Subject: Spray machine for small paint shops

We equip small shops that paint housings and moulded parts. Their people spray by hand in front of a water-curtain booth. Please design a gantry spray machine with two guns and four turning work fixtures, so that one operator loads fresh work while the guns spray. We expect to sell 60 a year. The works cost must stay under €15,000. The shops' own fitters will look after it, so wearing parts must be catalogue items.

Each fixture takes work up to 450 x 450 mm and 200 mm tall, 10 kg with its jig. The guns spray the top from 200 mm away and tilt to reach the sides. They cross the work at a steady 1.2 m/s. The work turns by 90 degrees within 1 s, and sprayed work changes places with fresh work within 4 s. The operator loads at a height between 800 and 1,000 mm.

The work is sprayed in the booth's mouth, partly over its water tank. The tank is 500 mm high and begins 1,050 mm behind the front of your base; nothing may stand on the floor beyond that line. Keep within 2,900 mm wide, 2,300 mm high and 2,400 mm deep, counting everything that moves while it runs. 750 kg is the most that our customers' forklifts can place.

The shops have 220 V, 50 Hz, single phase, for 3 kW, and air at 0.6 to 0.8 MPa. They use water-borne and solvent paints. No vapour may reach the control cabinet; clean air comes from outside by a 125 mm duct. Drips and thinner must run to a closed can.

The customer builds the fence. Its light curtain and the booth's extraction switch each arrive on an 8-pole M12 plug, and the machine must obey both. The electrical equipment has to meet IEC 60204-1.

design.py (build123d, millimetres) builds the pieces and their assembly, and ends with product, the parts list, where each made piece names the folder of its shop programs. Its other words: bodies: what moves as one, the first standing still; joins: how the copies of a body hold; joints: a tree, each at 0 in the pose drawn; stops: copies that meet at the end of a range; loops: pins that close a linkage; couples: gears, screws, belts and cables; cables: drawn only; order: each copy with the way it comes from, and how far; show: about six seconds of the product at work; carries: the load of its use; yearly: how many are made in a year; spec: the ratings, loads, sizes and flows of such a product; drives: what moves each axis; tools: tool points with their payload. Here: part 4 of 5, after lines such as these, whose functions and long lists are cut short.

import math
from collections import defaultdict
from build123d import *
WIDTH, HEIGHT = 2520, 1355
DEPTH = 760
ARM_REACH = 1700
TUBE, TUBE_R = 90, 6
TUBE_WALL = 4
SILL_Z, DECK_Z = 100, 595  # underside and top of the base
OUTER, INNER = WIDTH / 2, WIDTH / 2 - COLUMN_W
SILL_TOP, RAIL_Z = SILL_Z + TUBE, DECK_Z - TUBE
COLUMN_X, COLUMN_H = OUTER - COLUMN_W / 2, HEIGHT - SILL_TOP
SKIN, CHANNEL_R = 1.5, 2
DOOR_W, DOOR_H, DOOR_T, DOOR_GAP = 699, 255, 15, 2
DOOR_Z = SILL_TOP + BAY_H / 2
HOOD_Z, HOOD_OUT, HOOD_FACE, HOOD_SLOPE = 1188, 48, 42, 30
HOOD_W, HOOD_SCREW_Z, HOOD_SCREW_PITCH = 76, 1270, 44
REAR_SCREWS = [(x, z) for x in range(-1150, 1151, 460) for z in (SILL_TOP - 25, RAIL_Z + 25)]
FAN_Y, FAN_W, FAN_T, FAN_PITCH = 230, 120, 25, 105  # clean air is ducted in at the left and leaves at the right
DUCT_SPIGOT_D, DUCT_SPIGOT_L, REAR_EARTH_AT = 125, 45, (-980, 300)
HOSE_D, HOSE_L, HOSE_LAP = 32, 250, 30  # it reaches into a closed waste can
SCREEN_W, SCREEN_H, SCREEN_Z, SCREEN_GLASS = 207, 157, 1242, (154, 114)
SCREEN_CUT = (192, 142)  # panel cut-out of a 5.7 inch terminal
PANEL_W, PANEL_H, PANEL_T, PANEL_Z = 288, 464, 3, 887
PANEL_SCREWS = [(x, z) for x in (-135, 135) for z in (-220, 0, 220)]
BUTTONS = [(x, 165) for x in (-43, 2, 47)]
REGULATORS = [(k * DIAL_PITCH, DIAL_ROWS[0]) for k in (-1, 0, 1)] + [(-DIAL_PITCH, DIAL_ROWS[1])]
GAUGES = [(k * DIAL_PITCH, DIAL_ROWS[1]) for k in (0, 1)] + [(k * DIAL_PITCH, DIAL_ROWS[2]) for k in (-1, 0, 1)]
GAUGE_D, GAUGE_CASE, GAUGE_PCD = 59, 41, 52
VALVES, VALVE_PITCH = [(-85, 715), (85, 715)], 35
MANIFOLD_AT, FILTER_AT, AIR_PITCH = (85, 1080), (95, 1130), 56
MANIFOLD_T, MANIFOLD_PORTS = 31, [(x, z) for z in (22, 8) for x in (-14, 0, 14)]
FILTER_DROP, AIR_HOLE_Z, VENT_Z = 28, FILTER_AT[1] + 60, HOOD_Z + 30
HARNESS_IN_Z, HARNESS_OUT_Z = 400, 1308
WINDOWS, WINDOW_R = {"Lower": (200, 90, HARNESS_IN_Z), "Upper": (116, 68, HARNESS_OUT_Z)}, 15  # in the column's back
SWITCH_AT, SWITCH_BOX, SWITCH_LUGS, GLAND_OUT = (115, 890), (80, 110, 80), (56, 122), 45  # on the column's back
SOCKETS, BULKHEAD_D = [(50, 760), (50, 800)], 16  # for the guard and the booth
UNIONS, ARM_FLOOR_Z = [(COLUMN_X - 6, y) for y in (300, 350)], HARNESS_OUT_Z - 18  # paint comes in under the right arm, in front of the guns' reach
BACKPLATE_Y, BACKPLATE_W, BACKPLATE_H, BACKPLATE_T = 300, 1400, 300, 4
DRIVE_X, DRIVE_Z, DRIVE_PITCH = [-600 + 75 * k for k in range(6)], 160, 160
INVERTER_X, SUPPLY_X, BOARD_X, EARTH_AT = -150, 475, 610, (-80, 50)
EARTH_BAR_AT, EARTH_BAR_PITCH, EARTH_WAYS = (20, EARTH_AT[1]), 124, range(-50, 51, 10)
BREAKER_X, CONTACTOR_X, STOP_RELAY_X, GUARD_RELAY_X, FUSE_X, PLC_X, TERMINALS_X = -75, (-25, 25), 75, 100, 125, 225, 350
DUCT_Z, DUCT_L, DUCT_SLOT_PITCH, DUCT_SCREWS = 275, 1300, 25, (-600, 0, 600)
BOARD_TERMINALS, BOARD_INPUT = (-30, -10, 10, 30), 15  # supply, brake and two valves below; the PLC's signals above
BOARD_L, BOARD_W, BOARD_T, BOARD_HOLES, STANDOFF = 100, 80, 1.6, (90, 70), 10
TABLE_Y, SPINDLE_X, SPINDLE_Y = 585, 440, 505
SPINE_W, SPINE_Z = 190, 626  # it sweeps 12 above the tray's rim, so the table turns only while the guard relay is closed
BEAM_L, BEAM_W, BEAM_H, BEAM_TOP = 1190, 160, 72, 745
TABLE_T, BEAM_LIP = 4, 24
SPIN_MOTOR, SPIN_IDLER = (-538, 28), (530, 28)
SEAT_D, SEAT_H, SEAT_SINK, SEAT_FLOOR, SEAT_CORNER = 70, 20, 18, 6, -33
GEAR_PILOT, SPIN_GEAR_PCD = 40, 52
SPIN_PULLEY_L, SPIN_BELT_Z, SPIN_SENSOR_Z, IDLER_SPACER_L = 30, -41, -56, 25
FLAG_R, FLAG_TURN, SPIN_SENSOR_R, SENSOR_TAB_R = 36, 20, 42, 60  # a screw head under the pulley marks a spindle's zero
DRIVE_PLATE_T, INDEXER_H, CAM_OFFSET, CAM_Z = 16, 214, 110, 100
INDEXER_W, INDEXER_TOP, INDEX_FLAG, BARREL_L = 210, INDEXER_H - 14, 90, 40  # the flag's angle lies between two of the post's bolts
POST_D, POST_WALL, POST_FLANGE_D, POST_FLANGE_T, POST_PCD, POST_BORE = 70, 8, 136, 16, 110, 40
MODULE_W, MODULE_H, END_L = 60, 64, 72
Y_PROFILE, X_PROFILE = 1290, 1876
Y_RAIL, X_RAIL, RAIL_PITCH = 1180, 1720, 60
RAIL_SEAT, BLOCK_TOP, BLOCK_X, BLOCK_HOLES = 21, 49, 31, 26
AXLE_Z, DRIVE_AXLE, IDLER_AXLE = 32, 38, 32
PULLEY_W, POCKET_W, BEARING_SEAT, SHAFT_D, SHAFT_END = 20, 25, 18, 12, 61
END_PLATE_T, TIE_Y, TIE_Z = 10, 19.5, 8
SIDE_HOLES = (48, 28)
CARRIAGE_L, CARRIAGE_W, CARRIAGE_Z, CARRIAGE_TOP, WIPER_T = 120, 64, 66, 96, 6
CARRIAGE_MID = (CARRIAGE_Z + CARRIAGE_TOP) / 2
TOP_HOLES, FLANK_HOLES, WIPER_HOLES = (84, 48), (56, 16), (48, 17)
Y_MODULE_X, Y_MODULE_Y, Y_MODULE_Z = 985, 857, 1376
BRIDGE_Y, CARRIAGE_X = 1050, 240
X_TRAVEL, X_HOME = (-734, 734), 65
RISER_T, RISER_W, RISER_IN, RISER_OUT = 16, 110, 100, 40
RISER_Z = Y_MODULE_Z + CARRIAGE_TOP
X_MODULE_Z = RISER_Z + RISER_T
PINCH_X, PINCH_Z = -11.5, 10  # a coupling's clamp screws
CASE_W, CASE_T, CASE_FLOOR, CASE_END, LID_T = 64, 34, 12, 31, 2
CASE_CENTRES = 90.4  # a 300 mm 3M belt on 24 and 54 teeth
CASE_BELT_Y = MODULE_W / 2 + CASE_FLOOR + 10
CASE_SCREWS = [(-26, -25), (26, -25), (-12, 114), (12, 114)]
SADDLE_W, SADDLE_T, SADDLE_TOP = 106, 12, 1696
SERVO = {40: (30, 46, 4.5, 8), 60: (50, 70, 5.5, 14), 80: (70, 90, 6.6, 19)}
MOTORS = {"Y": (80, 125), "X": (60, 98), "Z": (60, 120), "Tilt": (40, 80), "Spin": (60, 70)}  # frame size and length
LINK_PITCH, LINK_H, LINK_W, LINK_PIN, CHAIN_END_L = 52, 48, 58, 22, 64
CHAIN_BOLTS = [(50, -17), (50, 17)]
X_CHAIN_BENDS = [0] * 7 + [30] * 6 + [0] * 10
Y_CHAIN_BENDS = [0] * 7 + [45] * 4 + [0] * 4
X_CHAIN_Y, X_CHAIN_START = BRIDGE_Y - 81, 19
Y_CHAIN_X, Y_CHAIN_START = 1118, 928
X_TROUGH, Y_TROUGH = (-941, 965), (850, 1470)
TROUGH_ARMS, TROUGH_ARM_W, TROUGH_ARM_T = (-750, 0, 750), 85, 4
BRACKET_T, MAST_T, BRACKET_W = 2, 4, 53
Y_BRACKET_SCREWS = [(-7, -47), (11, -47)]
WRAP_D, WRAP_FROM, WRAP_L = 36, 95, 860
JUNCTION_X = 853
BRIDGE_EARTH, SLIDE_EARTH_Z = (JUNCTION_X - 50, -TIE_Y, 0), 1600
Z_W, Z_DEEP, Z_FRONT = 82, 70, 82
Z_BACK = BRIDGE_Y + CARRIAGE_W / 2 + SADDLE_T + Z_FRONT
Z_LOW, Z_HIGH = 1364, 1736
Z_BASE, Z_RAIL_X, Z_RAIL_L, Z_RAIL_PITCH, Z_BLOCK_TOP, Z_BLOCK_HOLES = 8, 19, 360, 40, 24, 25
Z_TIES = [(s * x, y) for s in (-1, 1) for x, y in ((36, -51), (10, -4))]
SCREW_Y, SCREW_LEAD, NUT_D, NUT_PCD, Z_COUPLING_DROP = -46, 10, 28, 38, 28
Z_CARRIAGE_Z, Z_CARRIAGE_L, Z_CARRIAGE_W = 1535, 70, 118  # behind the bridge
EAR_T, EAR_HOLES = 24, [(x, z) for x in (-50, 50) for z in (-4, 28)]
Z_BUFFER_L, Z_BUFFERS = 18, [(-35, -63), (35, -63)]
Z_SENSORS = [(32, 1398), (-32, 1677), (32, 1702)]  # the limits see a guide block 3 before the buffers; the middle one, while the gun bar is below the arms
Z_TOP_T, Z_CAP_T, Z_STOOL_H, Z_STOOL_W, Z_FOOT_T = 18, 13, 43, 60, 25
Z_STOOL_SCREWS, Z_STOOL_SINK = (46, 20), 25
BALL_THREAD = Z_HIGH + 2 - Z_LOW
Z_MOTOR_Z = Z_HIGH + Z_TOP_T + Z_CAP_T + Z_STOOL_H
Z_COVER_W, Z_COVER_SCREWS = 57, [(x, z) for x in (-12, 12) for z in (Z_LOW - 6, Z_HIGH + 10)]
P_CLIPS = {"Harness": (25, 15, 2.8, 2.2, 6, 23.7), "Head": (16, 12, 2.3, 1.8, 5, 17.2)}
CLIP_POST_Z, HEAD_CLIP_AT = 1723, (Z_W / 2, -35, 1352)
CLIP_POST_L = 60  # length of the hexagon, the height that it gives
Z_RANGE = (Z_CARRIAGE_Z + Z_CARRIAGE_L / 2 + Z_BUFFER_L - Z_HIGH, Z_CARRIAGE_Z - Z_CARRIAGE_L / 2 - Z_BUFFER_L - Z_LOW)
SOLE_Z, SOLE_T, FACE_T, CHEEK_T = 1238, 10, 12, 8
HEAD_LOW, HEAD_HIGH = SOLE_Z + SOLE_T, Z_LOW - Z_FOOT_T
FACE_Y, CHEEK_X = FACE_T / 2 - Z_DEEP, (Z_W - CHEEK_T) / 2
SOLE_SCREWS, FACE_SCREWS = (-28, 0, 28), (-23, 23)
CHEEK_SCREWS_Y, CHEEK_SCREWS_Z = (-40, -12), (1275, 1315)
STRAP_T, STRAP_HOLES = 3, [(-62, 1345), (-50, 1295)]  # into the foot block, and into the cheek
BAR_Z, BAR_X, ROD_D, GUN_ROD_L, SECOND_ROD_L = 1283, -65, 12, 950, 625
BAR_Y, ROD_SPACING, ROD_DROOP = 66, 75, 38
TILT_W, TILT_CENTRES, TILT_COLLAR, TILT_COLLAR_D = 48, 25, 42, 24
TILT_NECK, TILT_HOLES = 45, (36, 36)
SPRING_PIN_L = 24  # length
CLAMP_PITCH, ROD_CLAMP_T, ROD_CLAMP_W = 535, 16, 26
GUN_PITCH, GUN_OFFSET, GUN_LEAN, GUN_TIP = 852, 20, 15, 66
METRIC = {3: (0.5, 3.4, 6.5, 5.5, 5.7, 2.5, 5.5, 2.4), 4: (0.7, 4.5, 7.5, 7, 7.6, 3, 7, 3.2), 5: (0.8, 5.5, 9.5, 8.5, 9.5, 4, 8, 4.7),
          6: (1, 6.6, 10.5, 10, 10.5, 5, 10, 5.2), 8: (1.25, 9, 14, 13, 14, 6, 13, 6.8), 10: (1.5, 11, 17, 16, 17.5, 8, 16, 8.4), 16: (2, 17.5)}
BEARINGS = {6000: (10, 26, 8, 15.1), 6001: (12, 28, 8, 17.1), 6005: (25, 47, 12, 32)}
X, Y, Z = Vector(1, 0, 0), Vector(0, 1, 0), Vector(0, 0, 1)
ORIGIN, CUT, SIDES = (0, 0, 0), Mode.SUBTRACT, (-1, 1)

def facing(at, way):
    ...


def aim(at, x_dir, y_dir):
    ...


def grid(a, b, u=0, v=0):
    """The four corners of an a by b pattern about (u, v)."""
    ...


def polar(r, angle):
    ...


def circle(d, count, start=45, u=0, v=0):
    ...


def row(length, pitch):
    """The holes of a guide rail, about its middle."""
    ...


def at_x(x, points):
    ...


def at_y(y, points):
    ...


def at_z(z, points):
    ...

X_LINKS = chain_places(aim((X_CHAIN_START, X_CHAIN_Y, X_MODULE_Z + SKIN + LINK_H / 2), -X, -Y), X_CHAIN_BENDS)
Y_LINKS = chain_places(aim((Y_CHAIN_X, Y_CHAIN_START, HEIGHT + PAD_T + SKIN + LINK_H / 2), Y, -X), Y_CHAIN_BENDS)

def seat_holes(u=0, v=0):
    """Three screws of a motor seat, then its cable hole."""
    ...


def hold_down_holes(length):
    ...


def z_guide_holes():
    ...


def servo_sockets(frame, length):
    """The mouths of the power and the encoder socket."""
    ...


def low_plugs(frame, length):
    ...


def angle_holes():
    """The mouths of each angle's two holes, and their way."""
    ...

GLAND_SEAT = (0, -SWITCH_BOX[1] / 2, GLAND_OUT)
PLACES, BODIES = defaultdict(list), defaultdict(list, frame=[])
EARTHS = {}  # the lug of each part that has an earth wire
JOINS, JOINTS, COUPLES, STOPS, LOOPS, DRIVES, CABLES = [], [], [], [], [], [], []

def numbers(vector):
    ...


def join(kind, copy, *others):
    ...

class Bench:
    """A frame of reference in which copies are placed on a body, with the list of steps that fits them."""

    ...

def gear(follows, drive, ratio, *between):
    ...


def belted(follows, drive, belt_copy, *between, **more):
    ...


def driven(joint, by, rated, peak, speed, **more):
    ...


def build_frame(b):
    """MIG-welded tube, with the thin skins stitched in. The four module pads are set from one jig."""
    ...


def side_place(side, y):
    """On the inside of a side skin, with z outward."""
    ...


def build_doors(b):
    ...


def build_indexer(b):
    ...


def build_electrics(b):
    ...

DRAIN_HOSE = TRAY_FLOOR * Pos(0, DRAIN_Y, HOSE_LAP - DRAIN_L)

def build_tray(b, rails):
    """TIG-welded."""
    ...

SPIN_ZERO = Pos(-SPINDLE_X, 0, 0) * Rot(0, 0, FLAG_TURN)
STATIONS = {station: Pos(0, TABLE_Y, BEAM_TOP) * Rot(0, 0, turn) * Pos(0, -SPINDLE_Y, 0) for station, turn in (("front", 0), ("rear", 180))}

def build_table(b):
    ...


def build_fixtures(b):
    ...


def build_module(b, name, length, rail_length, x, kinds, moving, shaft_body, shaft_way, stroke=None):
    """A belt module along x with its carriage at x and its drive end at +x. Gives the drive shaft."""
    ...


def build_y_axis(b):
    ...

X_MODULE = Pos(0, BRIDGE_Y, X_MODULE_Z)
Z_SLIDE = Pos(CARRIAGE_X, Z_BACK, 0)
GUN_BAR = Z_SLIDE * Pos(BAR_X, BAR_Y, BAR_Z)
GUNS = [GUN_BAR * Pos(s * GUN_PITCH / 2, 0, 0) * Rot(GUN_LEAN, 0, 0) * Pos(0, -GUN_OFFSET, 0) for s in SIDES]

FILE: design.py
def build_bridge(b):
    for s in SIDES:
        r = b.at(aim((s * Y_MODULE_X, BRIDGE_Y, RISER_Z), X * s, Y * s), "bridge")
        r.put("Riser", Location(), Z * 40)
        r.screws(6, 20, at_z(RISER_T - 8, grid(*TOP_HOLES[::-1])), Z)
    r.put("Bridge bracket", Pos(0, 0, RISER_T), Z * 40)
    r.screws(5, 12, at_z(RISER_T + BRACKET_T, Y_BRACKET_SCREWS), Z)
    m = b.at(X_MODULE, "bridge")
    g = m.aside()
    build_module(g, "X", X_PROFILE, X_RAIL, CARRIAGE_X, ("Bridge profile", "X rail", "X block", "X belt", "Pulley shaft", "Black"), "carriage", "X pulley", Y, X_TRAVEL)
    # The whole stroke is for the gun bar below the arms. Higher up X also runs, between its inner limits
    next(joint for joint in JOINTS if joint["name"] == "X")["after"] = {"Z": Z_RANGE[0]}
    t = g.aside()
    gutter = t.put("Bridge trough", Pos(sum(X_TROUGH) / 2, X_CHAIN_Y - BRIDGE_Y, 0), Z * 40)
    for x in TROUGH_ARMS:
        t.put("Trough arm", Pos(x, 0, 0), Z * -30, weld=[gutter])
    g.mount("trough", t, Z * -50)
    g.put("Junction box", Pos(JUNCTION_X, 0, 0), Z * -30)
    g.screws(5, 12, [(x, s * TIE_Y, -TROUGH_ARM_T) for x in (*TROUGH_ARMS, JUNCTION_X) for s in SIDES], -Z)
    g.at(aim(BRIDGE_EARTH, Y, X)).earth("bridge")
    m.mount("X module", g, Z * 100)
    m.screws(5, 35, at_z(RAIL_SEAT, hold_down_holes(X_PROFILE)), Z)

    c = m.at(aim((X_PROFILE / 2 + DRIVE_AXLE, MODULE_W / 2, AXLE_Z), -X, Z))
    c.put("Belt case", Location(), Z * 50)
    c.screws(5, 16, at_z(6, grid(*SIDE_HOLES)), Z)
    level = CASE_BELT_Y - MODULE_W / 2
    w = c.at(Pos(0, 0, level), "X pulley")
    w.put("Pulley key", aim((SHAFT_D / 2 - 2.5, 0, -1), Z, -Y), X * 6, Z * 40)
    wheel = w.put("Reduction pulley", Location(), Z * 40)
    w.put("Set screw M4x12", facing((0, SHAFT_D / 2 + 12, 0), Y), Y * 22, Z * 40)
    motor_place = Pos(0, CASE_CENTRES, 0) * Rot(0, 0, 180)
    g = c.aside(motor_place)
    motor, rotor = g.fit([g.copy("X motor"), g.copy("X rotor", body="X rotor")], Z * -50)
    w = g.at(aim((0, 0, level), X, -Y), "X rotor")
    pinion = w.put("Motor pulley", Location(), Z * -40)
    w.screws(4, 8, [(SERVO[60][3] / 2 + 5, 0, 13)], X, "Set")  # this one stands in the shaft's keyway
    w.screws(4, 6, [(0, SERVO[60][3] / 2 + 6, 13)], Y, "Set")
    c.mount("X motor", g, Z * -50)
    bolts = circle(SERVO[60][1], 4, v=CASE_CENTRES)
    c.fit([c.copy("Washer M4", facing(p, -Z)) for p in at_z(-7, bolts)], Z * -100)
    c.screws(4, 16, at_z(-7.8, bolts), -Z)
    band = c.thread_in("Reduction belt", Pos(0, 0, level))
    c.put("Belt case lid", Pos(0, 0, CASE_T), Z * 30)
    c.screws(3, 8, at_z(CASE_T + LID_T, CASE_SCREWS), Z, "Button")
    c.at(motor_place).hinge("X rotor")
    belted("X rotor", "X pulley", band, pinion, wheel)
    driven("X", [motor, rotor], 110, 330, 2000)  # 1.27 N m x 2.25 x 0.92 on a pulley of 150 mm a turn, at 1800 rpm


def build_z_axis(b):
    c = b.at(X_MODULE * Pos(CARRIAGE_X, CARRIAGE_W / 2, 0), "carriage")
    c.put("Saddle", Location(), Y * 40)
    c.screws(5, 16, at_y(SADDLE_T - 6, grid(*FLANK_HOLES, v=CARRIAGE_MID)), Y)
    g, middle = b.aside(Z_SLIDE, "slide"), (Z_LOW + Z_HIGH) / 2
    g.put("Z profile", Pos(0, 0, middle), Y * 50)
    g.fit([g.copy("Z rail", aim((s * Z_RAIL_X, -Z_BASE, middle), Z, -X)) for s in SIDES], Y * -70)
    g.screws(3, 12, [(s * Z_RAIL_X, -Z_BASE - 5.5, middle + z) for s in SIDES for z in row(Z_RAIL_L, Z_RAIL_PITCH)], -Y)
    k = g.aside(Pos(0, 0, Z_CARRIAGE_Z), "carriage")
    carriage = k.put("Z carriage", Location(), Z * 150)
    k.fit([k.copy("Z block", aim((s * Z_RAIL_X, -Z_BASE, 0), Z, -X)) for s in SIDES], Y * 40)
    k.screws(3, 8, at_y(-Z_BLOCK_TOP - 4.5, z_guide_holes()), -Y, well=Z_DEEP)
    g.mount("Z carriage", k, Z * 180)
    axis = g.at(Pos(0, SCREW_Y, 0))
    shoulder = Z_LOW + BALL_THREAD
    screw, nut = axis.fit([axis.copy("Ball screw", Pos(0, 0, shoulder), "Z screw"), axis.copy("Ball nut", Pos(0, 0, Z_CARRIAGE_Z + Z_CARRIAGE_L / 2), "carriage")], Z * 420)
    g.at(Pos(0, 0, Z_CARRIAGE_Z), "carriage").screws(5, 20, at_z(Z_CARRIAGE_L / 2 + 10, circle(NUT_PCD, 4, v=SCREW_Y)), Z)

    f = g.aside()
    foot = f.put("Z foot block", Pos(0, 0, Z_LOW), Z * 40)
    f.put("Head face", Pos(0, FACE_Y, HEAD_LOW), Z * -30)
    f.screws(5, 25, [(x, FACE_Y, Z_LOW - 9) for x in FACE_SCREWS], Z)
    f.at(Pos(0, SCREW_Y, 0)).bearing(6000, Z_LOW - BEARINGS[6000][2], Z, (screw, "Z screw"), (foot, "slide"))  # the journal is a push fit and floats
    lower = f.fit([f.copy("Z buffer", Pos(*p)) for p in at_z(Z_LOW, Z_BUFFERS)], Z * 20)
    g.mount("Z foot", f, Z * -50)
    g.screws(4, 35, at_z(HEAD_HIGH, Z_TIES), -Z)

    top = g.put("Z top block", Pos(0, 0, Z_HIGH), Z * 70)
    g.screws(4, 25, at_z(Z_HIGH + Z_TOP_T, Z_TIES), Z)
    upper = g.fit([g.copy("Z buffer", facing(p, -Z)) for p in at_z(Z_HIGH, Z_BUFFERS)], Z * -12, Y * -40)
    for n in range(2):
        axis.bearing(6001, shoulder + n * BEARINGS[6001][2], Z, (screw, "Z screw"), (top, "slide"), 60)  # a push fit, clamped by the lock nut
    axis.at(body="Z screw").put("Lock nut", Pos(0, 0, Z_HIGH + Z_TOP_T), Z * 40)
    axis.put("Z bearing cap", Pos(0, 0, Z_HIGH + Z_TOP_T), Z * 40)
    s = axis.at(Pos(0, 0, Z_MOTOR_Z - Z_COUPLING_DROP), "Z screw")
    sleeve = s.coupling("Screw coupling", 40)
    s.pinch(-1)
    axis.put("Z motor stool", Pos(0, 0, Z_MOTOR_Z - Z_STOOL_H), Z * 60)
    axis.screws(4, 40, at_z(Z_MOTOR_Z - Z_STOOL_SINK, grid(*Z_STOOL_SCREWS)), Z)
    motor_place = aim((0, 0, Z_MOTOR_Z), Y, X)
    motor, rotor = axis.fit([axis.copy("Z motor", motor_place), axis.copy("Z rotor", motor_place, "Z screw")], Z * 50)
    axis.screws(5, 16, at_z(Z_MOTOR_Z + 7, circle(SERVO[60][1], 4)), Z)
    s.pinch(1)
    join("clamp", sleeve, screw, rotor)
    g.put("Z cover", Pos(0, -Z_DEEP, middle), Y * -40)
    g.screws(3, 8, at_y(-Z_DEEP - LID_T, Z_COVER_SCREWS), -Y, "Button")
    for point in at_y(-Z_BASE - 3, Z_SENSORS):
        g.at(facing(point, Y)).barrel_sensor(Z_BASE + 3)
    g.at(aim((0, 0, SLIDE_EARTH_Z), Z, X)).earth("slide")
    g.put("Clip post", facing((0, 0, CLIP_POST_Z), Y), Y * 30)
    for name, place in (("Harness", aim((0, CLIP_POST_L, CLIP_POST_Z), -Z, -X)), ("Head", aim(HEAD_CLIP_AT, Y, Z))):
        legs, m = P_CLIPS[name][3:5]
        g.at(place).put(name + " clip", Location(), Z * 30)
        g.at(place).screws(m, 12, [(0, 0, legs)], Z)
    b.mount("Z slide", g, Y * 100)
    c.at(Pos(0, SADDLE_T, Z_CARRIAGE_Z - X_MODULE_Z)).screws(6, 35, at_y(EAR_T, EAR_HOLES), Y)
    JOINTS.append({"name": "Z", "type": "slide", "on": "carriage", "moves": "slide", "at": k.point((0, SCREW_Y, 0)), "axis": numbers(Z), "range": list(Z_RANGE)})
    STOPS.extend({"joint": "Z", "at": end, "between": [carriage, buffers[0]]} for end, buffers in zip(Z_RANGE, (upper, lower)))
    axis.hinge("Z screw", at=(0, 0, shoulder))
    gear("Z screw", "Z", 360 / SCREW_LEAD, screw, nut)
    driven("Z", [motor, rotor], 700, 2100, 300, brake=True)  # 1.27 N m x 0.9 on a lead of 10 mm, at 1800 rpm


def build_head(b):
    h = b.at(Z_SLIDE, "slide")
    g = b.aside(GUN_BAR, "slide")
    motor_place = aim((0, -TILT_NECK, -TILT_CENTRES), -Z, -X)
    _, wheel, motor, rotor = g.fit([g.copy("Tilt reducer"), g.copy("Tilt wheel", body="gun bar"), g.copy("Tilt motor", motor_place), g.copy("Tilt rotor", motor_place, "tilt rotor")], X * -40)
    g.put("Drive cheek", Pos(-CHEEK_X - BAR_X, 0, 0), X * 30)
    g.screws(5, 16, at_x(TILT_W / 2 + CHEEK_T, grid(*TILT_HOLES)), X)
    b.mount("tilt drive", g, X * -60)
    side = h.put("Bearing cheek", Pos(CHEEK_X, BAR_Y, BAR_Z), X * 40)
    h.screws(4, 20, [(s * CHEEK_X, -Z_DEEP, z) for s in SIDES for z in CHEEK_SCREWS_Z], -Y, "Button")
    h.put("Head sole", Pos(0, 0, SOLE_Z), Z * -30)
    h.screws(5, 20, [(x, FACE_Y, SOLE_Z) for x in SOLE_SCREWS], -Z)
    h.screws(4, 20, [(s * CHEEK_X, y, SOLE_Z) for s in SIDES for y in CHEEK_SCREWS_Y], -Z, "Button")
    for s in SIDES:
        h.put("Head strap", Pos(s * (Z_W + STRAP_T) / 2, 0, 0), X * s * 30)
        h.screws(5, 12, at_x(s * (Z_W / 2 + STRAP_T), STRAP_HOLES), X * s)
    h.put("Rod bush", facing((Z_W / 2, BAR_Y, BAR_Z), X), X * 30, press=[side])
    bar = b.at(GUN_BAR, "gun bar")
    rod = bar.put("Gun rod", Location(), X * -600)
    bar.put("Tilt pin", aim((-TILT_COLLAR, SPRING_PIN_L / 2, 0), X, -Z), Y * 30, press=[rod, wheel])  # slot in line with the load: 1.2 kN rated, 3.3 peak
    r = bar.at(Rot(-ROD_DROOP, 0, 0))
    for s in SIDES:
        r.put("Rod clamp", Pos(s * CLAMP_PITCH / 2, 0, 0), X * s * 230)
    r.put("Second rod", Pos(0, ROD_SPACING, 0), X * -620)
    r.screws(6, 16, [(s * CLAMP_PITCH / 2, -ROD_D / 2 - 16, 0) for s in SIDES], -Y)
    r.screws(6, 10, [(s * CLAMP_PITCH / 2, ROD_SPACING + ROD_D / 2 + 10, 0) for s in SIDES], Y, "Set")
    outside = (CLAMP_PITCH + ROD_CLAMP_T) / 2
    r.at(aim((outside, ROD_SPACING / 2, 0), -Z, Y)).earth("guns")
    r.screws(4, 12, [(-outside, ROD_SPACING / 2, 0)], -X)
    for s, place in zip(SIDES, GUNS):
        gun = b.at(place, "gun bar")
        gun.fit([gun.copy(piece) for piece in ("Gun body", "Gun needle", "Gun knob", "Air cap")] + [gun.copy("Paint nipple", facing((0, -13, -40), -Y))], X * s * 90)
        gun.screws(6, 10, [(0, GUN_OFFSET + ROD_D / 2 + 10, 0)], Y, "Set")
    g.hinge("gun bar", axis=X, name="tilt", range=[-90, 180])
    g.at(motor_place).hinge("tilt rotor")
    gear("tilt rotor", "tilt", 50, rotor, wheel)
    driven("tilt", [motor, rotor], 7, 20, 180)  # 0.32 N m x 50 x 0.45, at 1500 rpm


CHAINS = {"Y": (Y_LINKS, Y_CHAIN_BENDS, "frame", "bridge"), "X": (X_LINKS, X_CHAIN_BENDS, "bridge", "carriage")}


def pivots(axis):
    """Each pivot of a chain: its place and bend, and the bodies before and after it."""
    places, bends, fixed, moving = CHAINS[axis]
    links = [f"{axis} link {k}" for k in range(1, len(places))]
    return list(zip(places, bends, [fixed, *links], [*links, moving]))


def build_chain(b, axis):
    """It is pinned together on the bench, then laid in its trough."""
    places, _, fixed, moving = CHAINS[axis]
    g, ends = b.aside(), [(places[0] * Rot(0, 0, 180), fixed), (places[-1] * Rot(180, 0, 0), moving)]
    g.at(*ends[0]).put(f"{axis} chain anchor", Location(), Z * 60)
    for place, bend, before, body in pivots(axis):
        link = g.at(place, body)
        if body == moving:
            g.at(*ends[1]).put(f"{axis} chain driver", Location(), X * 50)
            LOOPS.append({"between": [before, body], "at": link.point(), "axis": link.way(Y)})
        else:
            link.put(f"{axis} chain link", Location(), X * 50)
            link.hinge(body, before, axis=-Y, range=[-bend, 55 - bend], limp=True)
        for s in SIDES:
            link.at(body=before).put(f"{axis} chain pin", facing((0, s * LINK_W / 2, 0), Y * s), Y * s * 12)
    b.mount(f"{axis} chain", g, Z * 30, {"X": Y * -100, "Y": X * 100}[axis])
    for (place, body), sheet in zip(ends, (SKIN, {"X": MAST_T, "Y": BRACKET_T}[axis])):
        b.at(place, body).screws(4, 16 if sheet == MAST_T else 12, at_z(3.5 - LINK_H / 2, CHAIN_BOLTS), Z, "Button")
        b.at(place, body).nuts(4, at_z(-LINK_H / 2 - sheet, CHAIN_BOLTS), -Z)


def rolled(axis, travel):
    """A chain's hinges with its carriage moved by whole double pitches. The two that stay in the bend find their own angles."""
    _, bends, _, _ = CHAINS[axis]
    shift = round(travel / (2 * LINK_PITCH)) * {"X": -1, "Y": 1}[axis]
    free = {"X": (11, 12), "Y": (7, 8)}[axis]
    return {axis: travel, **{f"{axis} link {k + 1}": bends[(k - shift) % len(bends)] - bend for k, bend in enumerate(bends[:-1]) if k not in free}}


def build_chains(b):
    c = b.at(X_MODULE * Pos(CARRIAGE_X, 0, CARRIAGE_TOP), "carriage")
    c.put("Carriage bracket", Location(), Z * 40)
    c.screws(6, 16, [(x, y, MAST_T) for x, y in grid(*TOP_HOLES) if y < 0], Z)
    for axis in CHAINS:
        build_chain(b, axis)
    sleeve = b.at(body="bridge").thread_in("Spiral wrap", facing((WRAP_FROM, X_CHAIN_Y, X_MODULE_Z + SKIN + WRAP_D / 2), X), "wound")
    join("rests", sleeve, "Bridge trough-1")


PANEL = aim((COLUMN_X, 0, PANEL_Z), X, Z)


def build_controls(b):
    inside = b.at(aim((COLUMN_X, TUBE - TUBE_WALL, 0), X, Z))
    for name, (_, _, z) in WINDOWS.items():
        join("clamp", inside.thread_in(f"{name} edge trim", Pos(0, z, -TUBE_WALL), "wound"), "Column back-1")
    for piece, at in (("Air grommet", (FILTER_AT[0], AIR_HOLE_Z)), ("Mains grommet", SWITCH_AT)):
        inside.put(piece, Pos(*at, -TUBE_WALL), Z * -20, snap=["Column back-1"])
    for at in SOCKETS:
        inside.put("Interlock socket", facing((*at, -TUBE_WALL), -Z), Z * -20)
        inside.put("Socket nut", Pos(*at, 0), Z * 120)
    for at in UNIONS:
        b.put("Paint union", Pos(*at, ARM_FLOOR_Z + SKIN), Z * 90)
        b.put("Union nut", facing((*at, ARM_FLOOR_Z), -Z), Z * -40)
    box = b.at(aim((COLUMN_X + SWITCH_AT[0], TUBE, SWITCH_AT[1]), -X, Z))
    box.fit([box.copy("Main switch box"), box.copy("Main switch", Pos(0, 0, SWITCH_BOX[2]))], Z * 30)
    box.screws(4, 8, at_z(3, grid(*SWITCH_LUGS)), Z, "Button", well=SWITCH_BOX[2])
    box.put("Gland", facing(GLAND_SEAT, -Y), Y * -20)
    inside.fit([*(inside.copy("Valve", Pos(*at, 0)) for at in VALVES), inside.copy("Manifold", Pos(*MANIFOLD_AT, 0))], Z * 120)
    inside.screws(3, 25, [(x + s * VALVE_PITCH / 2, z, 20) for x, z in VALVES for s in SIDES], Z)
    inside.screws(4, 35, [(MANIFOLD_AT[0] + s * AIR_PITCH / 2, MANIFOLD_AT[1], MANIFOLD_T) for s in SIDES], Z, well=40)
    behind = b.at(aim((COLUMN_X + FILTER_AT[0], TUBE, FILTER_AT[1]), -X, Z))
    behind.put("Air filter", Location(), Z * 30)
    behind.screws(4, 8, [(s * AIR_PITCH / 2, 0, 3) for s in SIDES], Z, "Button")
    s = b.at(aim((COLUMN_X, 0, SCREEN_Z), X, Z))
    s.fit([s.copy(piece) for piece in ("Screen", "Screen gasket", "Screen glass")], Z * 70)
    for k in SIDES:
        s.put("Screen clip", Pos(k * (SCREEN_CUT[0] + 9.4) / 2, 0, -TUBE_WALL), Y * -200, Z * 60)
    g = b.aside(PANEL)
    g.put("Control plate", Location(), Z * 30)
    for name, at in zip(("Start", "Pause", "Stop"), BUTTONS):
        g.put(f"{name} button", Pos(*at, PANEL_T), Z * 40)
        g.put(f"{name} contacts", Pos(*at, 0), Z * -40)
    g.fit([g.copy("Regulator", Pos(*at, 0)) for at in REGULATORS], Z * -60)
    g.fit([g.copy("Regulator nut", Pos(*at, PANEL_T)) for at in REGULATORS], Z * 60)
    for at in GAUGES:
        g.fit([g.copy(piece, Pos(*at, PANEL_T)) for piece in ("Gauge", "Gauge dial")], Z * 60)
    g.screws(3, 6, [(*hole, PANEL_T + 2) for at in GAUGES for hole in circle(GAUGE_PCD, 3, 90, *at)], Z, "Button")
    b.mount("control plate", g, Y * -90)
    b.at(PANEL).screws(4, 8, at_z(PANEL_T, PANEL_SCREWS), Z, "Button")


def build_vents(b):
    """The fan takes its air by a duct from outside the spray room, and keeps the cabinet above that room's pressure."""
    left, right = (b.at(side_place(s, FAN_Y)) for s in SIDES)
    holes, from_rear = grid(FAN_PITCH, FAN_PITCH), (Z * -150, X * DEPTH)
    left.put("Duct spigot", Pos(0, 0, SKIN), Z * 30)
    left.screws(4, 40, at_z(SKIN + 1, holes), Z)
    left.put("Fan", Rot(180, 0, 0), *from_rear)
    left.put("Airflow switch", Pos(0, 0, -FAN_T) * Rot(180, 0, 0), *from_rear)
    right.put("Fan filter", Pos(0, 0, SKIN), Z * 30)
    right.screws(4, 12, at_z(SKIN + 2, holes), Z)
    for side, z in ((left, -FAN_T - 2), (right, 0)):
        side.fit([side.copy("Nut M4", facing(p, -Z)) for p in at_z(z, holes)], *from_rear)


def build_rear_skin(b):
    g = b.aside(Pos(0, DEPTH, 0))
    skin = g.put("Rear skin", Location(), Y * 30)
    g.at(aim((REAR_EARTH_AT[0], 0, REAR_EARTH_AT[1]), Z, -X)).earth("rear skin", skin)
    b.mount("rear skin", g, Y * 90)
    b.screws(4, 8, at_y(DEPTH + SKIN, REAR_SCREWS), Y, "Button")
    g = b.aside(DRAIN_HOSE)
    hose = g.put("Drain hose", Location(), Z * 50, press=["Drain-1"])
    g.put("Hose clip", Pos(0, 0, -HOSE_LAP / 2), Z * 30, clamp=[hose])
    b.at(DRAIN_HOSE).mount("drain hose", g, Z * -70)
    for s in SIDES:
        h = b.at(aim((s * OUTER, TUBE / 2, HOOD_Z), X * s, Y * s))
        h.put("Hood", Location(), X * 30)
        h.screws(4, 8, [(SKIN, k * HOOD_SCREW_PITCH / 2, HOOD_SCREW_Z - HOOD_Z) for k in SIDES], X, "Button")


MACHINE = Bench()
TOP_RAILS = build_frame(MACHINE)
build_doors(MACHINE)
build_indexer(MACHINE)
build_electrics(MACHINE)
build_vents(MACHINE)
build_tray(MACHINE, TOP_RAILS)
for build in (build_table, build_y_axis, build_bridge, build_z_axis, build_head, build_chains, build_controls, build_rear_skin, build_fixtures):
    build(MACHINE)


# ---------------------------------------------------------------- cables and hoses

LANE = 6.3  # between the strands of a harness
LANES = [(0, 0), *circle(2 * LANE, 6, 30), *circle(2 * LANE * math.sqrt(3), 6, 0), *circle(4 * LANE, 6, 30), *circle(4.6 * LANE, 6, 0)[:3]]
GATHER, HEAD_LANES = 0.75, [*circle(9.8, 5, -108), (0, 0), polar(6.4, 144)]  # how the strands close up in the harness clip and lie in the head clip
FLOOR_Z, UNIT_Z, RISER_Y = SILL_TOP + 21, SILL_TOP + DRIVE_Z, 68
EARTH, POWER, SIGNAL, PALE = "green rubber", "#3a3d44 rubber", "#8e9298 rubber", "#d8d8dc plastic"


def on(body, *points, reach=32):
    """Corners of a route that go with a body; the bend at each begins that far before it."""
    return [(Vector(p), body, body, reach) for p in points]


def fixed(*points, reach=32):
    return on("frame", *points, reach=reach)


def cable(d, finish, route):
    through = []
    for k, ((a, _, leaving, after), (b, arriving, _, before)) in enumerate(zip(route, route[1:])):
        after, before, way = after * (k > 0), before * (k < len(route) - 2), (b - a).normalized()
        share = min(1, (b - a).length / (after + before))
        through.append([leaving, numbers(a + way * after * share), numbers(way)])
        if (b - a).length > after + before + 2 * (before > 0):
            through.append([arriving, numbers(b - way * before), numbers(way)])
    CABLES.append({"d": d, "finish": finish, "through": [point for point in through if point[0]]})


def strand(harness, lane):
    """The route of one strand of a harness that starts along x."""
    points = [harness[0][0] + Vector(0, *LANES[lane])]
    for (a, *_), (b, *_), (c, *_) in zip(harness, harness[1:], harness[2:] + harness[-1:]):
        way = (b - a).normalized()
        mitre = way if b == c else way + (c - b).normalized()
        points.append(points[-1] + way * ((b - points[-1]).dot(mitre) / way.dot(mitre)))
    return [(point, *corner[1:]) for point, corner in zip(points, harness)]


def moved(corner, x=None, y=None, z=None):
    """A corner slid along its run, to where a strand joins or leaves."""
    return [(Vector(*(old if new is None else new for old, new in zip(corner[0], (x, y, z)))), *corner[1:])]


def chain_run(axis):
    return [(place.position, before, after, LINK_PITCH) for place, _, before, after in pivots(axis)]


def column_run(x, y):
    """Along the cabinet's floor, up the control column and out between its arm's tubes."""
    return fixed((-INNER, y, FLOOR_Z), (x, y, FLOOR_Z), (x, y, HARNESS_IN_Z), (x, RISER_Y, HARNESS_IN_Z)) + fixed((x, RISER_Y, HARNESS_OUT_Z), reach=22)


def clip_eye(name):
    d, _, wall, _, _, arm = P_CLIPS[name]
    return (PLACES[name + " clip"][0] * Pos(arm, 0, d / 2 + wall)).position


WRAP_Z, LOOP_Z = X_MODULE_Z + SKIN + WRAP_D / 2, X_LINKS[-1].position.Z
# From the chain's end to the clip on the slide's back the harness hangs free, in a level bow that swings up and down with Z
Z_BOW = [(Vector(CARRIAGE_X + 112, X_CHAIN_Y, LOOP_Z), "carriage", None, 80), (clip_eye("Harness") + X * 112, None, "slide", 70)]
GANTRY_HARNESS = (column_run(COLUMN_X - 35, 170) + fixed((COLUMN_X - 35, Y_CHAIN_START - 308, HARNESS_OUT_Z), Y_LINKS[0].position - Y * 140) + chain_run("Y")
                  + on("bridge", (Y_CHAIN_X, X_CHAIN_Y, Y_LINKS[-1].position.Z), (WRAP_FROM + WRAP_L + 20, X_CHAIN_Y, WRAP_Z), (WRAP_FROM - 10, X_CHAIN_Y, WRAP_Z))
                  + chain_run("X") + Z_BOW + on("slide", clip_eye("Harness") - X * 58, reach=50))
AT_BRIDGE = 7 + len(Y_LINKS)
COLUMN_HARNESS = column_run(COLUMN_X + 20, 210)

TABLE_HARNESS = fixed((-INNER, 110, FLOOR_Z), (0, 110, FLOOR_Z), (0, 110, SILL_Z + 30), (0, TABLE_Y, SILL_Z + 30)) + on("table", (0, TABLE_Y, SPINE_Z + 34), reach=20)


def gantry_strand(lane):
    """A strand of the gantry harness, gathered in the clip on the slide's back."""
    run = strand(GANTRY_HARNESS, lane)
    return run[:-2] + [(middle + (point - middle) * GATHER, *more) for (point, *more), (middle, *_) in zip(run[-2:], GANTRY_HARNESS[-2:])]


def behind_slide(run, out, z):
    """A strand that turns down just beyond the harness clip."""
    _, y, top = run[-1][0]
    return run[:-1] + on("slide", (CARRIAGE_X - out, y, top), (CARRIAGE_X - out, y, z), reach=out - 10)


def past_head(lane):
    """Round the slide's corner and down through the head clip, above and in front of the second rod's sweep."""
    u, v = HEAD_LANES[lane]
    return on("slide", *(clip_eye("Head") + (u, v + y, u + z) for y, z in ((36, 64), (0, 36), (0, -34))), reach=24)


def sockets(piece, copy=0):
    """For a motor's power and encoder plug: a point in front of it, and its mouth."""
    motor = Bench(PLACES[piece + " motor"][copy])
    return [(motor.point((x + 40, y, z)), motor.point((x, y, z))) for x, y, z in servo_sockets(*MOTORS[piece])]


def from_below(run, x, y, z):
    """From a terminal that faces down to a strand on the cabinet's floor."""
    return fixed((x, y, z)) + moved(run[0], x, y) + moved(run[0], x + 70) + run[1:]


def from_drive(run, drive, plug):
    x, y, z = DRIVE_X[drive], BACKPLATE_Y - (153 if drive else 173), UNIT_Z + 45 * (plug - 1)
    return fixed((x, y, z)) + from_below(run, x, y - 24 - 8 * plug, z)


def from_plc(run, terminal):
    return from_below(run, PLC_X - 33 + 11 * terminal, BACKPLATE_Y - 45, UNIT_Z - 45)


def from_board(run, terminal):
    return from_below(run, BOARD_X + BOARD_TERMINALS[terminal], BACKPLATE_Y - 16, UNIT_Z - BOARD_W / 2 + 2)


def from_switch(core):
    """From the back of the main switch down the column to its lower window."""
    x, z, y = COLUMN_X + SWITCH_AT[0] - 2 + 6 * core, SWITCH_AT[1], TUBE - 30
    return fixed((x, TUBE + 6, z), (x, y, z), (x, y, DECK_Z), *at_x(COLUMN_X + 80 + 6 * core, [(y, RAIL_Z), (y, HARNESS_IN_Z)]), reach=22)


def wire_cabinet():
    duct, low, face = SILL_TOP + DUCT_Z, UNIT_Z - DRIVE_PITCH / 2 + 8, BACKPLATE_Y - 16
    x, z = COLUMN_X + SWITCH_AT[0], SWITCH_AT[1] - SWITCH_BOX[1] / 2
    cable(12, POWER, fixed(*((x, TUBE + GLAND_OUT, z + rise) for rise in (-27, -7, 12))))
    cable(7, POWER, from_switch(0) + fixed(*at_y(face - 30, [(COLUMN_X + 80, HARNESS_IN_Z), (800, duct + 6), (BREAKER_X, duct + 6), (BREAKER_X, UNIT_Z + 41)]), reach=22))
    # Each device's x, and the height of its top above the rail
    breaker, fuse, terminals, supply = (BREAKER_X, 41), (FUSE_X, 40), (TERMINALS_X, 28), [(SUPPLY_X + s * 25, UNIT_Z - low) for s in SIDES]
    contactors, stop, guard = [(x, 39) for x in CONTACTOR_X], (STOP_RELAY_X, 50), (GUARD_RELAY_X, 50)
    plc, drives = [(PLC_X + 25 * k, 45) for k in range(-2, 3)], [(x, UNIT_Z - low) for x in (*DRIVE_X, INVERTER_X)]
    mains = [(breaker, fuse), (fuse, supply[0]), (breaker, contactors[0]), contactors, (contactors[1], terminals), *((terminals, drive) for drive in drives)]
    control = [(supply[1], plc[4]), (supply[1], stop), (supply[1], guard), (stop, guard), (stop, plc[0]), (guard, plc[0]), *((plc[k % 4], drive) for k, drive in enumerate(drives))]
    safety = [*((stop, unit) for unit in contactors + drives[:-1]), (guard, drives[-1])]
    links = [(plc[4], (BOARD_X + BOARD_INPUT, BOARD_W / 2 - 2)), *mains, *control, *safety]
    for k, link in enumerate(links):
        ((a, a_top), (b, b_top)), y, z = link, face - 1.5 - 4.5 * (k // 6), duct + 10.5 - 4.2 * (k % 6)
        cable(4, POWER if link in mains else SIGNAL, fixed((a, y, UNIT_Z + a_top), (a, y, z), (b, y, z), (b, y, UNIT_Z + b_top), reach=12))
    feed = BOARD_X + BOARD_TERMINALS[0]
    cable(4, SIGNAL, fixed((STOP_RELAY_X, face, UNIT_Z - 50), (STOP_RELAY_X, face, low - 25), (feed, face, low - 25), (feed, face, UNIT_Z - BOARD_W / 2 + 2)))
    for x, start, z, depth in ((SUPPLY_X - 25, low, low - 30, FAN_T / 2), (PLC_X, UNIT_Z - 45, low - 20, FAN_T + 8)):  # fan and airflow switch
        end = Bench(side_place(-1, FAN_Y)).point((0, FAN_W / 2, -depth))
        cable(4, SIGNAL, fixed((x, face, start), (x, face, z), (end[0], face, z), (*end[:2], z), end))
    x, box, under = INVERTER_X + 20, Bench(PLACES["Index motor"][0]), SILL_TOP - 30
    cable(8, POWER, fixed((INVERTER_X, BACKPLATE_Y - 138, UNIT_Z - 45), (INVERTER_X, 132, UNIT_Z - 45), (x, 132, under), (x, 335, under), (x, 335, under + 90),
                          box.point((-90, -100, -80)), box.point((-90, 80, -80)), box.point((-45, 80, -80))))
    inputs = [fixed((x, face - 29, UNIT_Z - 45), (x, face - 29, low)) for x in range(PLC_X - 66, PLC_X - 33, 11)]
    limits = [fixed((x, face - 29, low), (x, face - 29, low - 18), (x + 40, 230, low - 18)) for x in (INVERTER_X + 14, INVERTER_X + 20)]
    for k, (start, place) in enumerate(zip([*inputs[:2], *limits, inputs[2]], PLACES["Barrel sensor"])):
        (end, behind), x = (Bench(place).point((0, 0, BARREL_L + back)) for back in (0, 35)), 116 + 7 * k
        cable(3, SIGNAL, start + fixed((x, 230, low - 22), (x, 230, under), (x, 390, under), (x, 390, end[2]), (x, *behind[1:]), behind, end, reach=20))


def wire_earths():
    ways, y, z = iter(EARTH_WAYS), BACKPLATE_Y - 10, SILL_TOP + EARTH_BAR_AT[1]

    def from_bar(out):
        x = EARTH_BAR_AT[0] + next(ways)
        return fixed((x, y, z), (x, y - out, z))

    def bond(name, route):
        lug = EARTHS[name]
        cable(3, EARTH, route + on(lug.body, lug.point((-45, 0, 2.5)), lug.point((-15, 0, 2.5))))

    def up_gantry(lane):
        run = gantry_strand(lane)
        return from_bar(70) + moved(run[0], 130) + run[1:]

    bond("backplate", from_bar(30) + fixed((EARTH_AT[0] - 45, y - 30, z)))
    cable(4, EARTH, from_bar(40) + fixed((COLUMN_X + 86, y - 40, z), (COLUMN_X + 86, y - 40, HARNESS_IN_Z)) + from_switch(1)[::-1])
    bond("rear skin", from_bar(46) + fixed((-770, y - 46, z), (REAR_EARTH_AT[0], 450, z)))
    for s, name in zip(SIDES, ("left door", "right door")):  # a slack bight at each hinge
        bond(name, from_bar(215) + fixed((s * (DOOR_W - 20), 75, z), (s * (DOOR_W - 20), 75, DOOR_Z), (s * (DOOR_W - 160), 60, DOOR_Z - 45)))
    run = strand(TABLE_HARNESS, 0)
    bond("table", from_bar(y - run[1][0].Y) + run[2:] + moved(run[-1], 45, TABLE_Y + 30))
    bond("frame", from_bar(165))
    bond("tray", from_bar(50) + fixed((80, 130, z + 40), (80, 130, DECK_Z - 30)))
    run, box = up_gantry(19), X_MODULE_Z - 22
    bond("bridge", run[:AT_BRIDGE + 3] + moved(run[AT_BRIDGE + 2], Y_MODULE_X + 22) + on("bridge", (Y_MODULE_X + 22, X_CHAIN_Y, box), (BRIDGE_EARTH[0] + 40, X_CHAIN_Y, box)))
    bond("slide", behind_slide(up_gantry(20), 24, SLIDE_EARTH_Z - 90) + on("slide", (CARRIAGE_X, Z_BACK + 6, SLIDE_EARTH_Z - 90)))
    bond("guns", up_gantry(21) + on("slide", (CARRIAGE_X - 76, Z_BACK + 73, 1480), reach=70) + past_head(6)
         + on(None, (CARRIAGE_X + 100, Z_BACK - 10, 1325), (CARRIAGE_X + 120, Z_BACK + 50, 1304), reach=10) + on("gun bar", (CARRIAGE_X + 170, Z_BACK + 93, 1298)))


def wire_table():
    """The strands twist half a turn over the height of the hollow turret. They are threaded from the motors, and get their drives' plugs in the cabinet"""
    for n, place in enumerate(STATIONS.values()):
        beam, low, under, lip = Bench(place), SPINE_Z + 34 - BEAM_TOP, SPIN_BELT_Z - 19, BEAM_LIP - BEAM_W / 2 - 4  # the cables keep outside the belt's loop
        motor, (x, y) = Bench(PLACES["Spin motor"][n]), seat_holes(*SPIN_MOTOR)[3]
        for plug, (u, v, w) in enumerate(low_plugs(*MOTORS["Spin"])):
            hole, side = (x - 1.5, y - 3 + 6 * plug), lip - 6 + 6 * plug
            inside = [(7 * plug, 10, low), (-60, -20 + 6 * plug, under), (-130, side, under), (hole[0], side, under), (*hole, under), (*hole, SEAT_H + 16)]
            route = on("table", *map(beam.point, inside), motor.point((u, v, w + 16)), motor.point((u, v, w)), reach=20)
            cable(5.5, (POWER, SIGNAL)[plug], from_drive(strand(TABLE_HARNESS, 1 + 3 * n + plug), 4 + n, plug) + route)
        run, x = strand(TABLE_HARNESS, 3 + 3 * n), PLC_X - 66 + 11 * n
        lead = [*map(beam.point, [(-7, 30, low), (-7, 30, SPIN_SENSOR_Z)]), *(beam.at(SPIN_ZERO).point((SPIN_SENSOR_R + BARREL_L + back, 0, SPIN_SENSOR_Z)) for back in (20, 0))]
        cable(3, SIGNAL, fixed((x, BACKPLATE_Y - 55, UNIT_Z - 45), (x, BACKPLATE_Y - 55, FLOOR_Z + 30)) + moved(run[1], z=FLOOR_Z + 30) + run[2:] + on("table", *lead, reach=11))


def wire_column():
    runs = [strand(COLUMN_HARNESS, lane) for lane in range(13)]
    cable(6, SIGNAL, from_plc(runs[0][:4], 0) + moved(runs[0][4], z=SCREEN_Z - 40) + moved(runs[0][4], y=45, z=SCREEN_Z - 40))
    for k, (x, z) in enumerate(BUTTONS):
        run, x, z = runs[1 + k], COLUMN_X + x, PANEL_Z + z - 20
        start = from_plc(run[:4], 1 + k) if k < 2 else from_below(run[:4], STOP_RELAY_X, BACKPLATE_Y - 45, UNIT_Z - 50)
        cable(4, SIGNAL, start + moved(run[4], z=z - 25) + fixed((x, 30, z - 25), (x, 30, z)))
    for run, relay, (x, z) in zip(runs[11:], (GUARD_RELAY_X, STOP_RELAY_X), SOCKETS):
        cable(5, SIGNAL, from_below(run[:4], relay, BACKPLATE_Y - 60, UNIT_Z - 50) + moved(run[4], z=z - 90) + fixed(*at_x(COLUMN_X + x, [(45, z - 35), (45, z), (TUBE - 12, z)]), reach=16))
    for k, (x, z) in enumerate(VALVES):
        cable(4, SIGNAL, from_board(runs[4 + k][:4], 2 + k) + moved(runs[4 + k][4], z=z + 70) + fixed((COLUMN_X + x, 75, z + 70), (COLUMN_X + x, 75, z + 52)))
    for k, place in enumerate(PLACES["Block sensor"][:3]):
        x, y, z = Bench(place).point((0, -6, -6))
        cable(3, SIGNAL, from_plc(runs[6 + k], 3 + k) + moved(runs[6 + k][4], y=y) + fixed((x + 40, y, HEIGHT + 8), (x, y, HEIGHT + 25), (x, y, z)))
    rear = ARM_REACH - TUBE - 14
    spare = fixed((1065, rear + 30, HEIGHT + 30), (1000, rear + 30, HEIGHT + 4), (925, rear + 20, HEIGHT + 4), (872, rear + 5, HEIGHT - 40), (885, rear + 80, HEIGHT - 22), (945, rear + 30, HEIGHT + 105))
    for plug, ends in enumerate(sockets("Y")):
        run = runs[9 + plug]
        cable(6, (POWER, SIGNAL)[plug], from_drive(run, 0, plug) + moved(run[4], y=rear) + moved(run[4], y=rear, z=HEIGHT + 35) + spare * plug + fixed(*ends))


def wire_gantry():
    runs, x = [gantry_strand(lane) for lane in range(11)], CARRIAGE_X
    for plug, finish in enumerate((POWER, SIGNAL)):
        run, (_, mouth) = runs[plug], sockets("X")[plug]
        cable(6, (PALE, SIGNAL)[plug], from_drive(run[:AT_BRIDGE], 1, plug) + moved(run[AT_BRIDGE], y=985) + on("bridge", (Y_CHAIN_X - 28, *mouth[1:]), mouth, reach=60))
        run, (_, mouth) = runs[2 + plug], sockets("Z")[plug]
        cable(6, SIGNAL, from_drive(run[:-1], 2, plug) + lift_loop(run, mouth))
        run, (below, mouth) = runs[4 + plug], sockets("Tilt")[plug]
        back = behind_slide(run, 48 - 6 * plug, 1628 + 6 * plug)
        cable(6, POWER, from_drive(back, 3, plug) + moved(back[-1], x + 62) + past_head(1 - plug)[1:] + on("slide", (x + 66, *below[1:]), below, mouth, reach=60))
    cable(4, SIGNAL, from_board(runs[6][:-1], 1) + lift_loop(runs[6], Vector(sockets("Z")[0][1]) + X * 5))
    for k, place in enumerate(PLACES["Barrel sensor"][-3:]):
        u, y, z = Bench(place).point((0, 0, BARREL_L))
        run, turn = runs[7 + k], SLIDE_EARTH_Z - 40 + 4 * k
        cable(3, SIGNAL, from_plc(behind_slide(run, 32 + 4 * k, turn), 6 + k) + on("slide", (u, y + 11, turn), (u, y + 11, z), (u, y, z)))
    run, box = runs[10], X_MODULE_Z - 16
    cable(5, SIGNAL, from_plc(run[:AT_BRIDGE + 1], 9) + moved(run[AT_BRIDGE], Y_MODULE_X + 15) + on("bridge", (Y_MODULE_X + 15, X_CHAIN_Y, box), (JUNCTION_X, X_CHAIN_Y, box), (JUNCTION_X, BRIDGE_Y - MODULE_W / 2, box)))
    for k, place in enumerate(PLACES["Block sensor"][3:]):
        (u, y, z), level, port = Bench(place).point((0, -4 - 3.2 * (k % 2), -6)), X_MODULE_Z + 1.6 + 3.2 * (k // 2), BRIDGE_Y + 8 * (k - 3)
        cable(3, SIGNAL, on("bridge", (JUNCTION_X - 29, port, box), (JUNCTION_X - 44, port, box), (JUNCTION_X - 44, y, box), (JUNCTION_X - 44, y, level), (u, y, level), (u, y, z), reach=11))


def lift_loop(run, mouth):
    """Up to the Z motor."""
    x, y, z = mouth
    return moved(run[-1], CARRIAGE_X - 130) + on("slide", (x - 5, y + 110, z - 45), (x, y + 90, z), mouth, reach=50)


def plumb():
    """Two regulators, a valve and a paint hose serve each gun. The paint hoses begin at the unions in the right arm, outside the cabinet."""
    wall, (x, z) = TUBE - TUBE_WALL - 8, MANIFOLD_AT
    outlets = [(COLUMN_X + x + u, TUBE - TUBE_WALL - v, z - 10) for u, v in MANIFOLD_PORTS]
    u, v = COLUMN_X + FILTER_AT[0], FILTER_AT[1] - FILTER_DROP
    cable(8, "blue plastic", fixed((u + 21, TUBE + 25, v), (u + 54, TUBE + 25, v), (u + 54, TUBE + 40, AIR_HOLE_Z), (u, TUBE + 40, AIR_HOLE_Z),
                                   (u, wall - 22, AIR_HOLE_Z), (COLUMN_X + x, wall, z + 40), (COLUMN_X + x, wall, z + 10)))
    taps = [(COLUMN_X + u, 42, PANEL_Z + v) for u, v in REGULATORS]
    (u, v), side = GAUGES[-1], COLUMN_X + x + 34
    cable(4, PALE, fixed((side, 63, z), (side + 16, 63, z), (side + 16, 55, PANEL_Z + v), (COLUMN_X + u, 55, PANEL_Z + v), (COLUMN_X + u, 38, PANEL_Z + v), reach=13))
    for (x, y, z), (u, v) in zip(taps, GAUGES):
        cable(4, PALE, fixed((x, y, z), (x, 55, z), (COLUMN_X + u, 55, PANEL_Z + v), (COLUMN_X + u, 38, PANEL_Z + v), reach=13))
    for n, (s, place) in enumerate(zip(SIDES, GUNS)):
        runs, starts = [gantry_strand(11 + 4 * n + k) for k in range(4)], []
        for k in range(2):
            (u, v), outlet = REGULATORS[2 * n + k], outlets[2 * n + k]
            x, z = COLUMN_X + u, PANEL_Z + v
            cable(6, "blue plastic", fixed(outlet, (*outlet[:2], z + 40), (x + 41, 28, z + 40), (x + 41, 28, z), (x + 20, 28, z)))
            starts.append(fixed((x - 20, 28, z), (x - 41, 28, z), (x - 41, 20, z - 44)) + moved(runs[k][4], z=z - 44))
        x, z = COLUMN_X + VALVES[n][0], VALVES[n][1] - 13.5
        cable(4, "blue plastic", fixed(outlets[4 + n], (*outlets[4 + n][:2], z + 220), (x + 38, wall, z + 80), (x + 38, wall, z - 20), (x + 8, wall - 1, z - 20), (x + 8, wall - 1, z)))
        starts.append(fixed((x - 8, wall - 1, z), (x - 8, wall - 1, z - 28)) + moved(runs[2][4], z=z - 28))
        starts = [start + run[4:] for start, run in zip(starts, runs)]
        starts.append(fixed(*((*UNIONS[n], ARM_FLOOR_Z + SKIN + rise) for rise in (15, 55)), reach=40) + runs[3][5:])
        ports = [[(-s * 8, -36, 40), (s * 23, -12, 8), (s * 21, 0, -34.5)], [(-s * 21, -12, 28), (-s * 21, 0, -34.5)], [(0, -70, 16), (0, -24, 16)], [(0, -56, 26), (0, -56, -40), (0, -33, -40)]]
        for k, (d, finish) in enumerate(((6, PALE), (6, "#c04048 plastic"), (4, "#3c5f8c plastic"), (6, PALE))):
            hang = Bench(Pos(CARRIAGE_X + LANE * (k // 2), Z_BACK + LANE * (k % 2), s * LANE * (k // 2)))
            if s < 0:
                down, bow = on("slide", hang.point((-80, -10, 1560)), reach=70) + [(Vector(hang.point((-115, -68, 1385))), "slide", None, 75)], [(-375, -30, 1398)]
            else:
                down, bow = on("slide", hang.point((-76, 60, 1480)), reach=70) + past_head((2, 4, 5, 3)[k]), [(150, -110, 1293), (250, 20, 1305)]
            free = down + on(None, *map(hang.point, bow))  # the bow hangs in front of the gun bar and takes up its tilt
            cable(d, finish, starts[k] + free + on("gun bar", *map(Bench(place).point, ports[k])))


for wire in (wire_cabinet, wire_earths, wire_table, wire_column, wire_gantry, plumb):
    wire()


# ---------------------------------------------------------------- list of pieces

OLIVE, BEIGE, BLACK, BRIGHT, STAINLESS = "#86875f paint", "#cdb98f plastic", "black anodised", "aluminium", "stainless steel"
STEEL, SHEET, INOX, ALLOY = "mild steel S235", "steel DC01", "stainless steel 304", "aluminium 6061-T6"
MADE = {
    (STEEL, OLIVE): "Sill, Rear sill, Side sill, Joist, Rear post, Front rail, Rear rail, Side rail, Inner post, Outer post, End tube, Arm tube, Control column, "
                    "Column back, Column cap, Foot plate, Outrigger, Module pad, Trough bearer, Drive plate, Mullion, Trough arm",
    (SHEET, OLIVE): "Floor sheet, Side skin, Deck sheet, Column infill, Front panel, Left door, Right door, Rear skin, Bridge trough, Arm trough, Arm floor",
    (SHEET, "black paint"): "Bridge bracket",
    (INOX, STAINLESS): "Hood, Tray, Tray apron, Tray collar, Drain, Splash plate, Control plate, Spine, Hub plate, Spine lid, Table beam, Beam cap, Beam cover, Motor cover, "
                       "Motor cover lid, Sensor tab, Fixture hub, Fixture disc, Fixture rim, Short spoke, Long spoke, Carriage bracket, Sensor angle, "
                       "Tray end, Tray rib, Outlet wall, Seal seat, Spine cap, Snub post, Fixture peg, Head strap",
    (STEEL, "zinc steel"): "Post foot, Post head, Post tube, Spindle housing, Idler spacer, Backplate, Dog",
    ("steel C45", "zinc steel"): "Spindle",
    ("steel C45", "blackened steel"): "Pulley shaft, Through shaft, Idler axle",
    ("hardened shaft steel", "chrome"): "Cross shaft",
    ("alloy steel 42CrMo4", "blackened steel"): "Gun rod, Second rod",  # bought quenched, tempered and ground
    ("aluminium 6063-T6", BRIGHT): "Left profile, Right profile, Bridge profile, Z profile",
    ("aluminium 5052-H32", BRIGHT): "Belt case lid, Z cover",
    (ALLOY, BRIGHT): "Motor seat, Belt clamp, Belt grip, Lantern, Belt case, Saddle, Z top block, Z bearing cap, Bright drive block, Bright idler block, Bright end plate",
    (ALLOY, BLACK): "Carriage, Striker, Support block, Riser, Z carriage, Z motor stool, Z foot block, Head face, Head sole, Drive cheek, Bearing cheek, Rod clamp, "
                    "Black drive block, Black idler block, Black end plate",
    ("acetal (POM)", BEIGE): "Pulley cap, Carriage cap, End stop",
    ("FR4", "green plastic"): "Relay board",
}


def folder(piece):
    return piece.removeprefix("Bright ").removeprefix("Black ").lower().replace(" ", "_")


def threads(d, points, way, depth, male=False, pitch=None):
    return [{"male": male, "d": d, "pitch": pitch or METRIC[d][0], "from": numbers(p), "to": numbers(Vector(p) + way * depth)} for p in points]


def bought(name, material, finish, grams, tapped=(), **more):
    return {"bought": name, "material": material, "finish": finish, "grams": grams, **({"threads": tapped} if tapped else {}), **more}


INDEXER = "cam indexer gearbox size 110, 2 stops, hollow turret on taper roller bearings, timing cam, with worm reducer 100:1 and induction brake motor 230 V 400 W"
Y_DRIVE = "AC servo motor 220 V 1000 W, absolute encoder, with planetary gearbox 5:1"
X_DRIVE = "AC servo motor 220 V 400 W, high inertia, absolute encoder"
Z_DRIVE = "AC servo motor 220 V 400 W, absolute encoder, 24 V spring brake"
TILT_DRIVE = "AC servo motor 220 V 100 W, absolute encoder, with sealed worm reducer 50:1"
SPIN_DRIVE = "AC servo motor 220 V 200 W, absolute encoder, low plugs, with planetary gearbox 25:1"
GUN = "automatic air spray gun, nozzle 1.3"
BALL_SCREW = f"ball screw and nut 16 x 10, thread {BALL_THREAD} long, 10.8 kN"
Z_GUIDE = f"profile rail and carriage miniature 15, long, {Z_RAIL_L} long, 6.37 kN"
HINGE, LATCH, SCREEN = "weld-on lift-off hinge 10 x 58", "flush push-button cabinet latch 24 x 80 with key lock", "touch screen terminal 5.7 inch 24 V 12 W with clips"
GAUGE, IDLER = "flanged panel pressure gauge 40, 0 to 10 bar", "toothed idler HTD 5M, 32 teeth, on two ball bearings, bore 10"
MAIN_SWITCH, REGULATOR = "lockable main switch 2-pole 32 A 400 V in a sealed box, with earth terminal", "panel air regulator G1/4, 0.5 to 8 bar, with nut"
SOCKET, UNION = "panel socket M12, 8 poles, 24 V 2 A, with nut", "stainless bulkhead union M16 x 1.5, G1/4 to 6 mm hose, with nut"
SNUB = "smooth belt roller 45 x 20 on two ball bearings, bore 10"
BULKHEAD_NUT = threads(BULKHEAD_D, [ORIGIN], Z, 6, False, 1.5)
BARREL = threads(22, [ORIGIN], -Z, 16, True, 1.5)
RING = threads(22, [ORIGIN], -Z, 16, False, 1.5)
PINCH = threads(4, [(PINCH_X, -0.75, s * PINCH_Z) for s in SIDES], -Y, 9)
DARK, GREY, CASE = "black plastic", "light grey plastic", "black paint"

BOUGHT = {
    "Indexer": bought(INDEXER, "cast iron", "grey paint", 44000, [thread for holes in angle_holes() for thread in threads(5, *holes, 12)]),
    "Indexer turret": bought(INDEXER, "steel", "steel", 7500, threads(8, at_z(INDEXER_H, circle(POST_PCD, 6, 0)), -Z, 12)),
    "Indexer cam": bought(INDEXER, "steel", "steel", 8500),
    "Index reducer": bought(INDEXER, "aluminium", "blue paint", 4800),
    "Index motor": bought(INDEXER, "aluminium", "grey paint", 5900),
    "Index rotor": bought(INDEXER, "steel", "steel", 2200),
    "Y reducer": bought(Y_DRIVE, "steel", BRIGHT, 1700),
    "Y carrier": bought(Y_DRIVE, "steel", "steel", 400),
    "Y motor": bought(Y_DRIVE, "aluminium", CASE, 2400),
    "Y rotor": bought(Y_DRIVE, "steel", "steel", 800),
    "X motor": bought(X_DRIVE, "aluminium", CASE, 950),
    "X rotor": bought(X_DRIVE, "steel", "steel", 500),
    "Z motor": bought(Z_DRIVE, "aluminium", CASE, 1300),
    "Z rotor": bought(Z_DRIVE, "steel", "steel", 400),
    "Tilt reducer": bought(TILT_DRIVE, "aluminium", CASE, 520, threads(5, at_x(TILT_W / 2, grid(*TILT_HOLES)), -X, 10)),
    "Tilt wheel": bought(TILT_DRIVE, "steel", "steel", 180),
    "Tilt motor": bought(TILT_DRIVE, "aluminium", CASE, 380),
    "Tilt rotor": bought(TILT_DRIVE, "steel", "steel", 120),
    "Spin reducer": bought(SPIN_DRIVE, "steel", BRIGHT, 850, threads(5, at_z(0, circle(SPIN_GEAR_PCD, 4)), -Z, 8)),
    "Spin carrier": bought(SPIN_DRIVE, "steel", "steel", 300),
    "Spin motor": bought(SPIN_DRIVE, "aluminium", CASE, 700),
    "Spin rotor": bought(SPIN_DRIVE, "steel", "steel", 250),
    **{f"{axis} {part}": bought(f"profile rail and carriage 15, standard, {length} long, 11.4 kN", "bearing steel", "ground steel", grams, tapped)
       for axis, length in (("X", X_RAIL), ("Y", Y_RAIL))
       for part, grams, tapped in (("rail", round(1.45 * length), ()), ("block", 180, threads(4, at_z(28, grid(BLOCK_HOLES, BLOCK_HOLES)), -Z, 5)))},
    "Z rail": bought(Z_GUIDE, "bearing steel", "ground steel", 380),
    "Z block": bought(Z_GUIDE, "bearing steel", "ground steel", 92, threads(3, at_z(16, grid(Z_BLOCK_HOLES, Z_BLOCK_HOLES)), -Z, 4)),
    "Ball screw": bought(BALL_SCREW, "bearing steel", "bright steel", 590, threads(16, [ORIGIN], -Z, BALL_THREAD, True, SCREW_LEAD) + threads(12, [(0, 0, 15)], Z, 10, True, 1)),
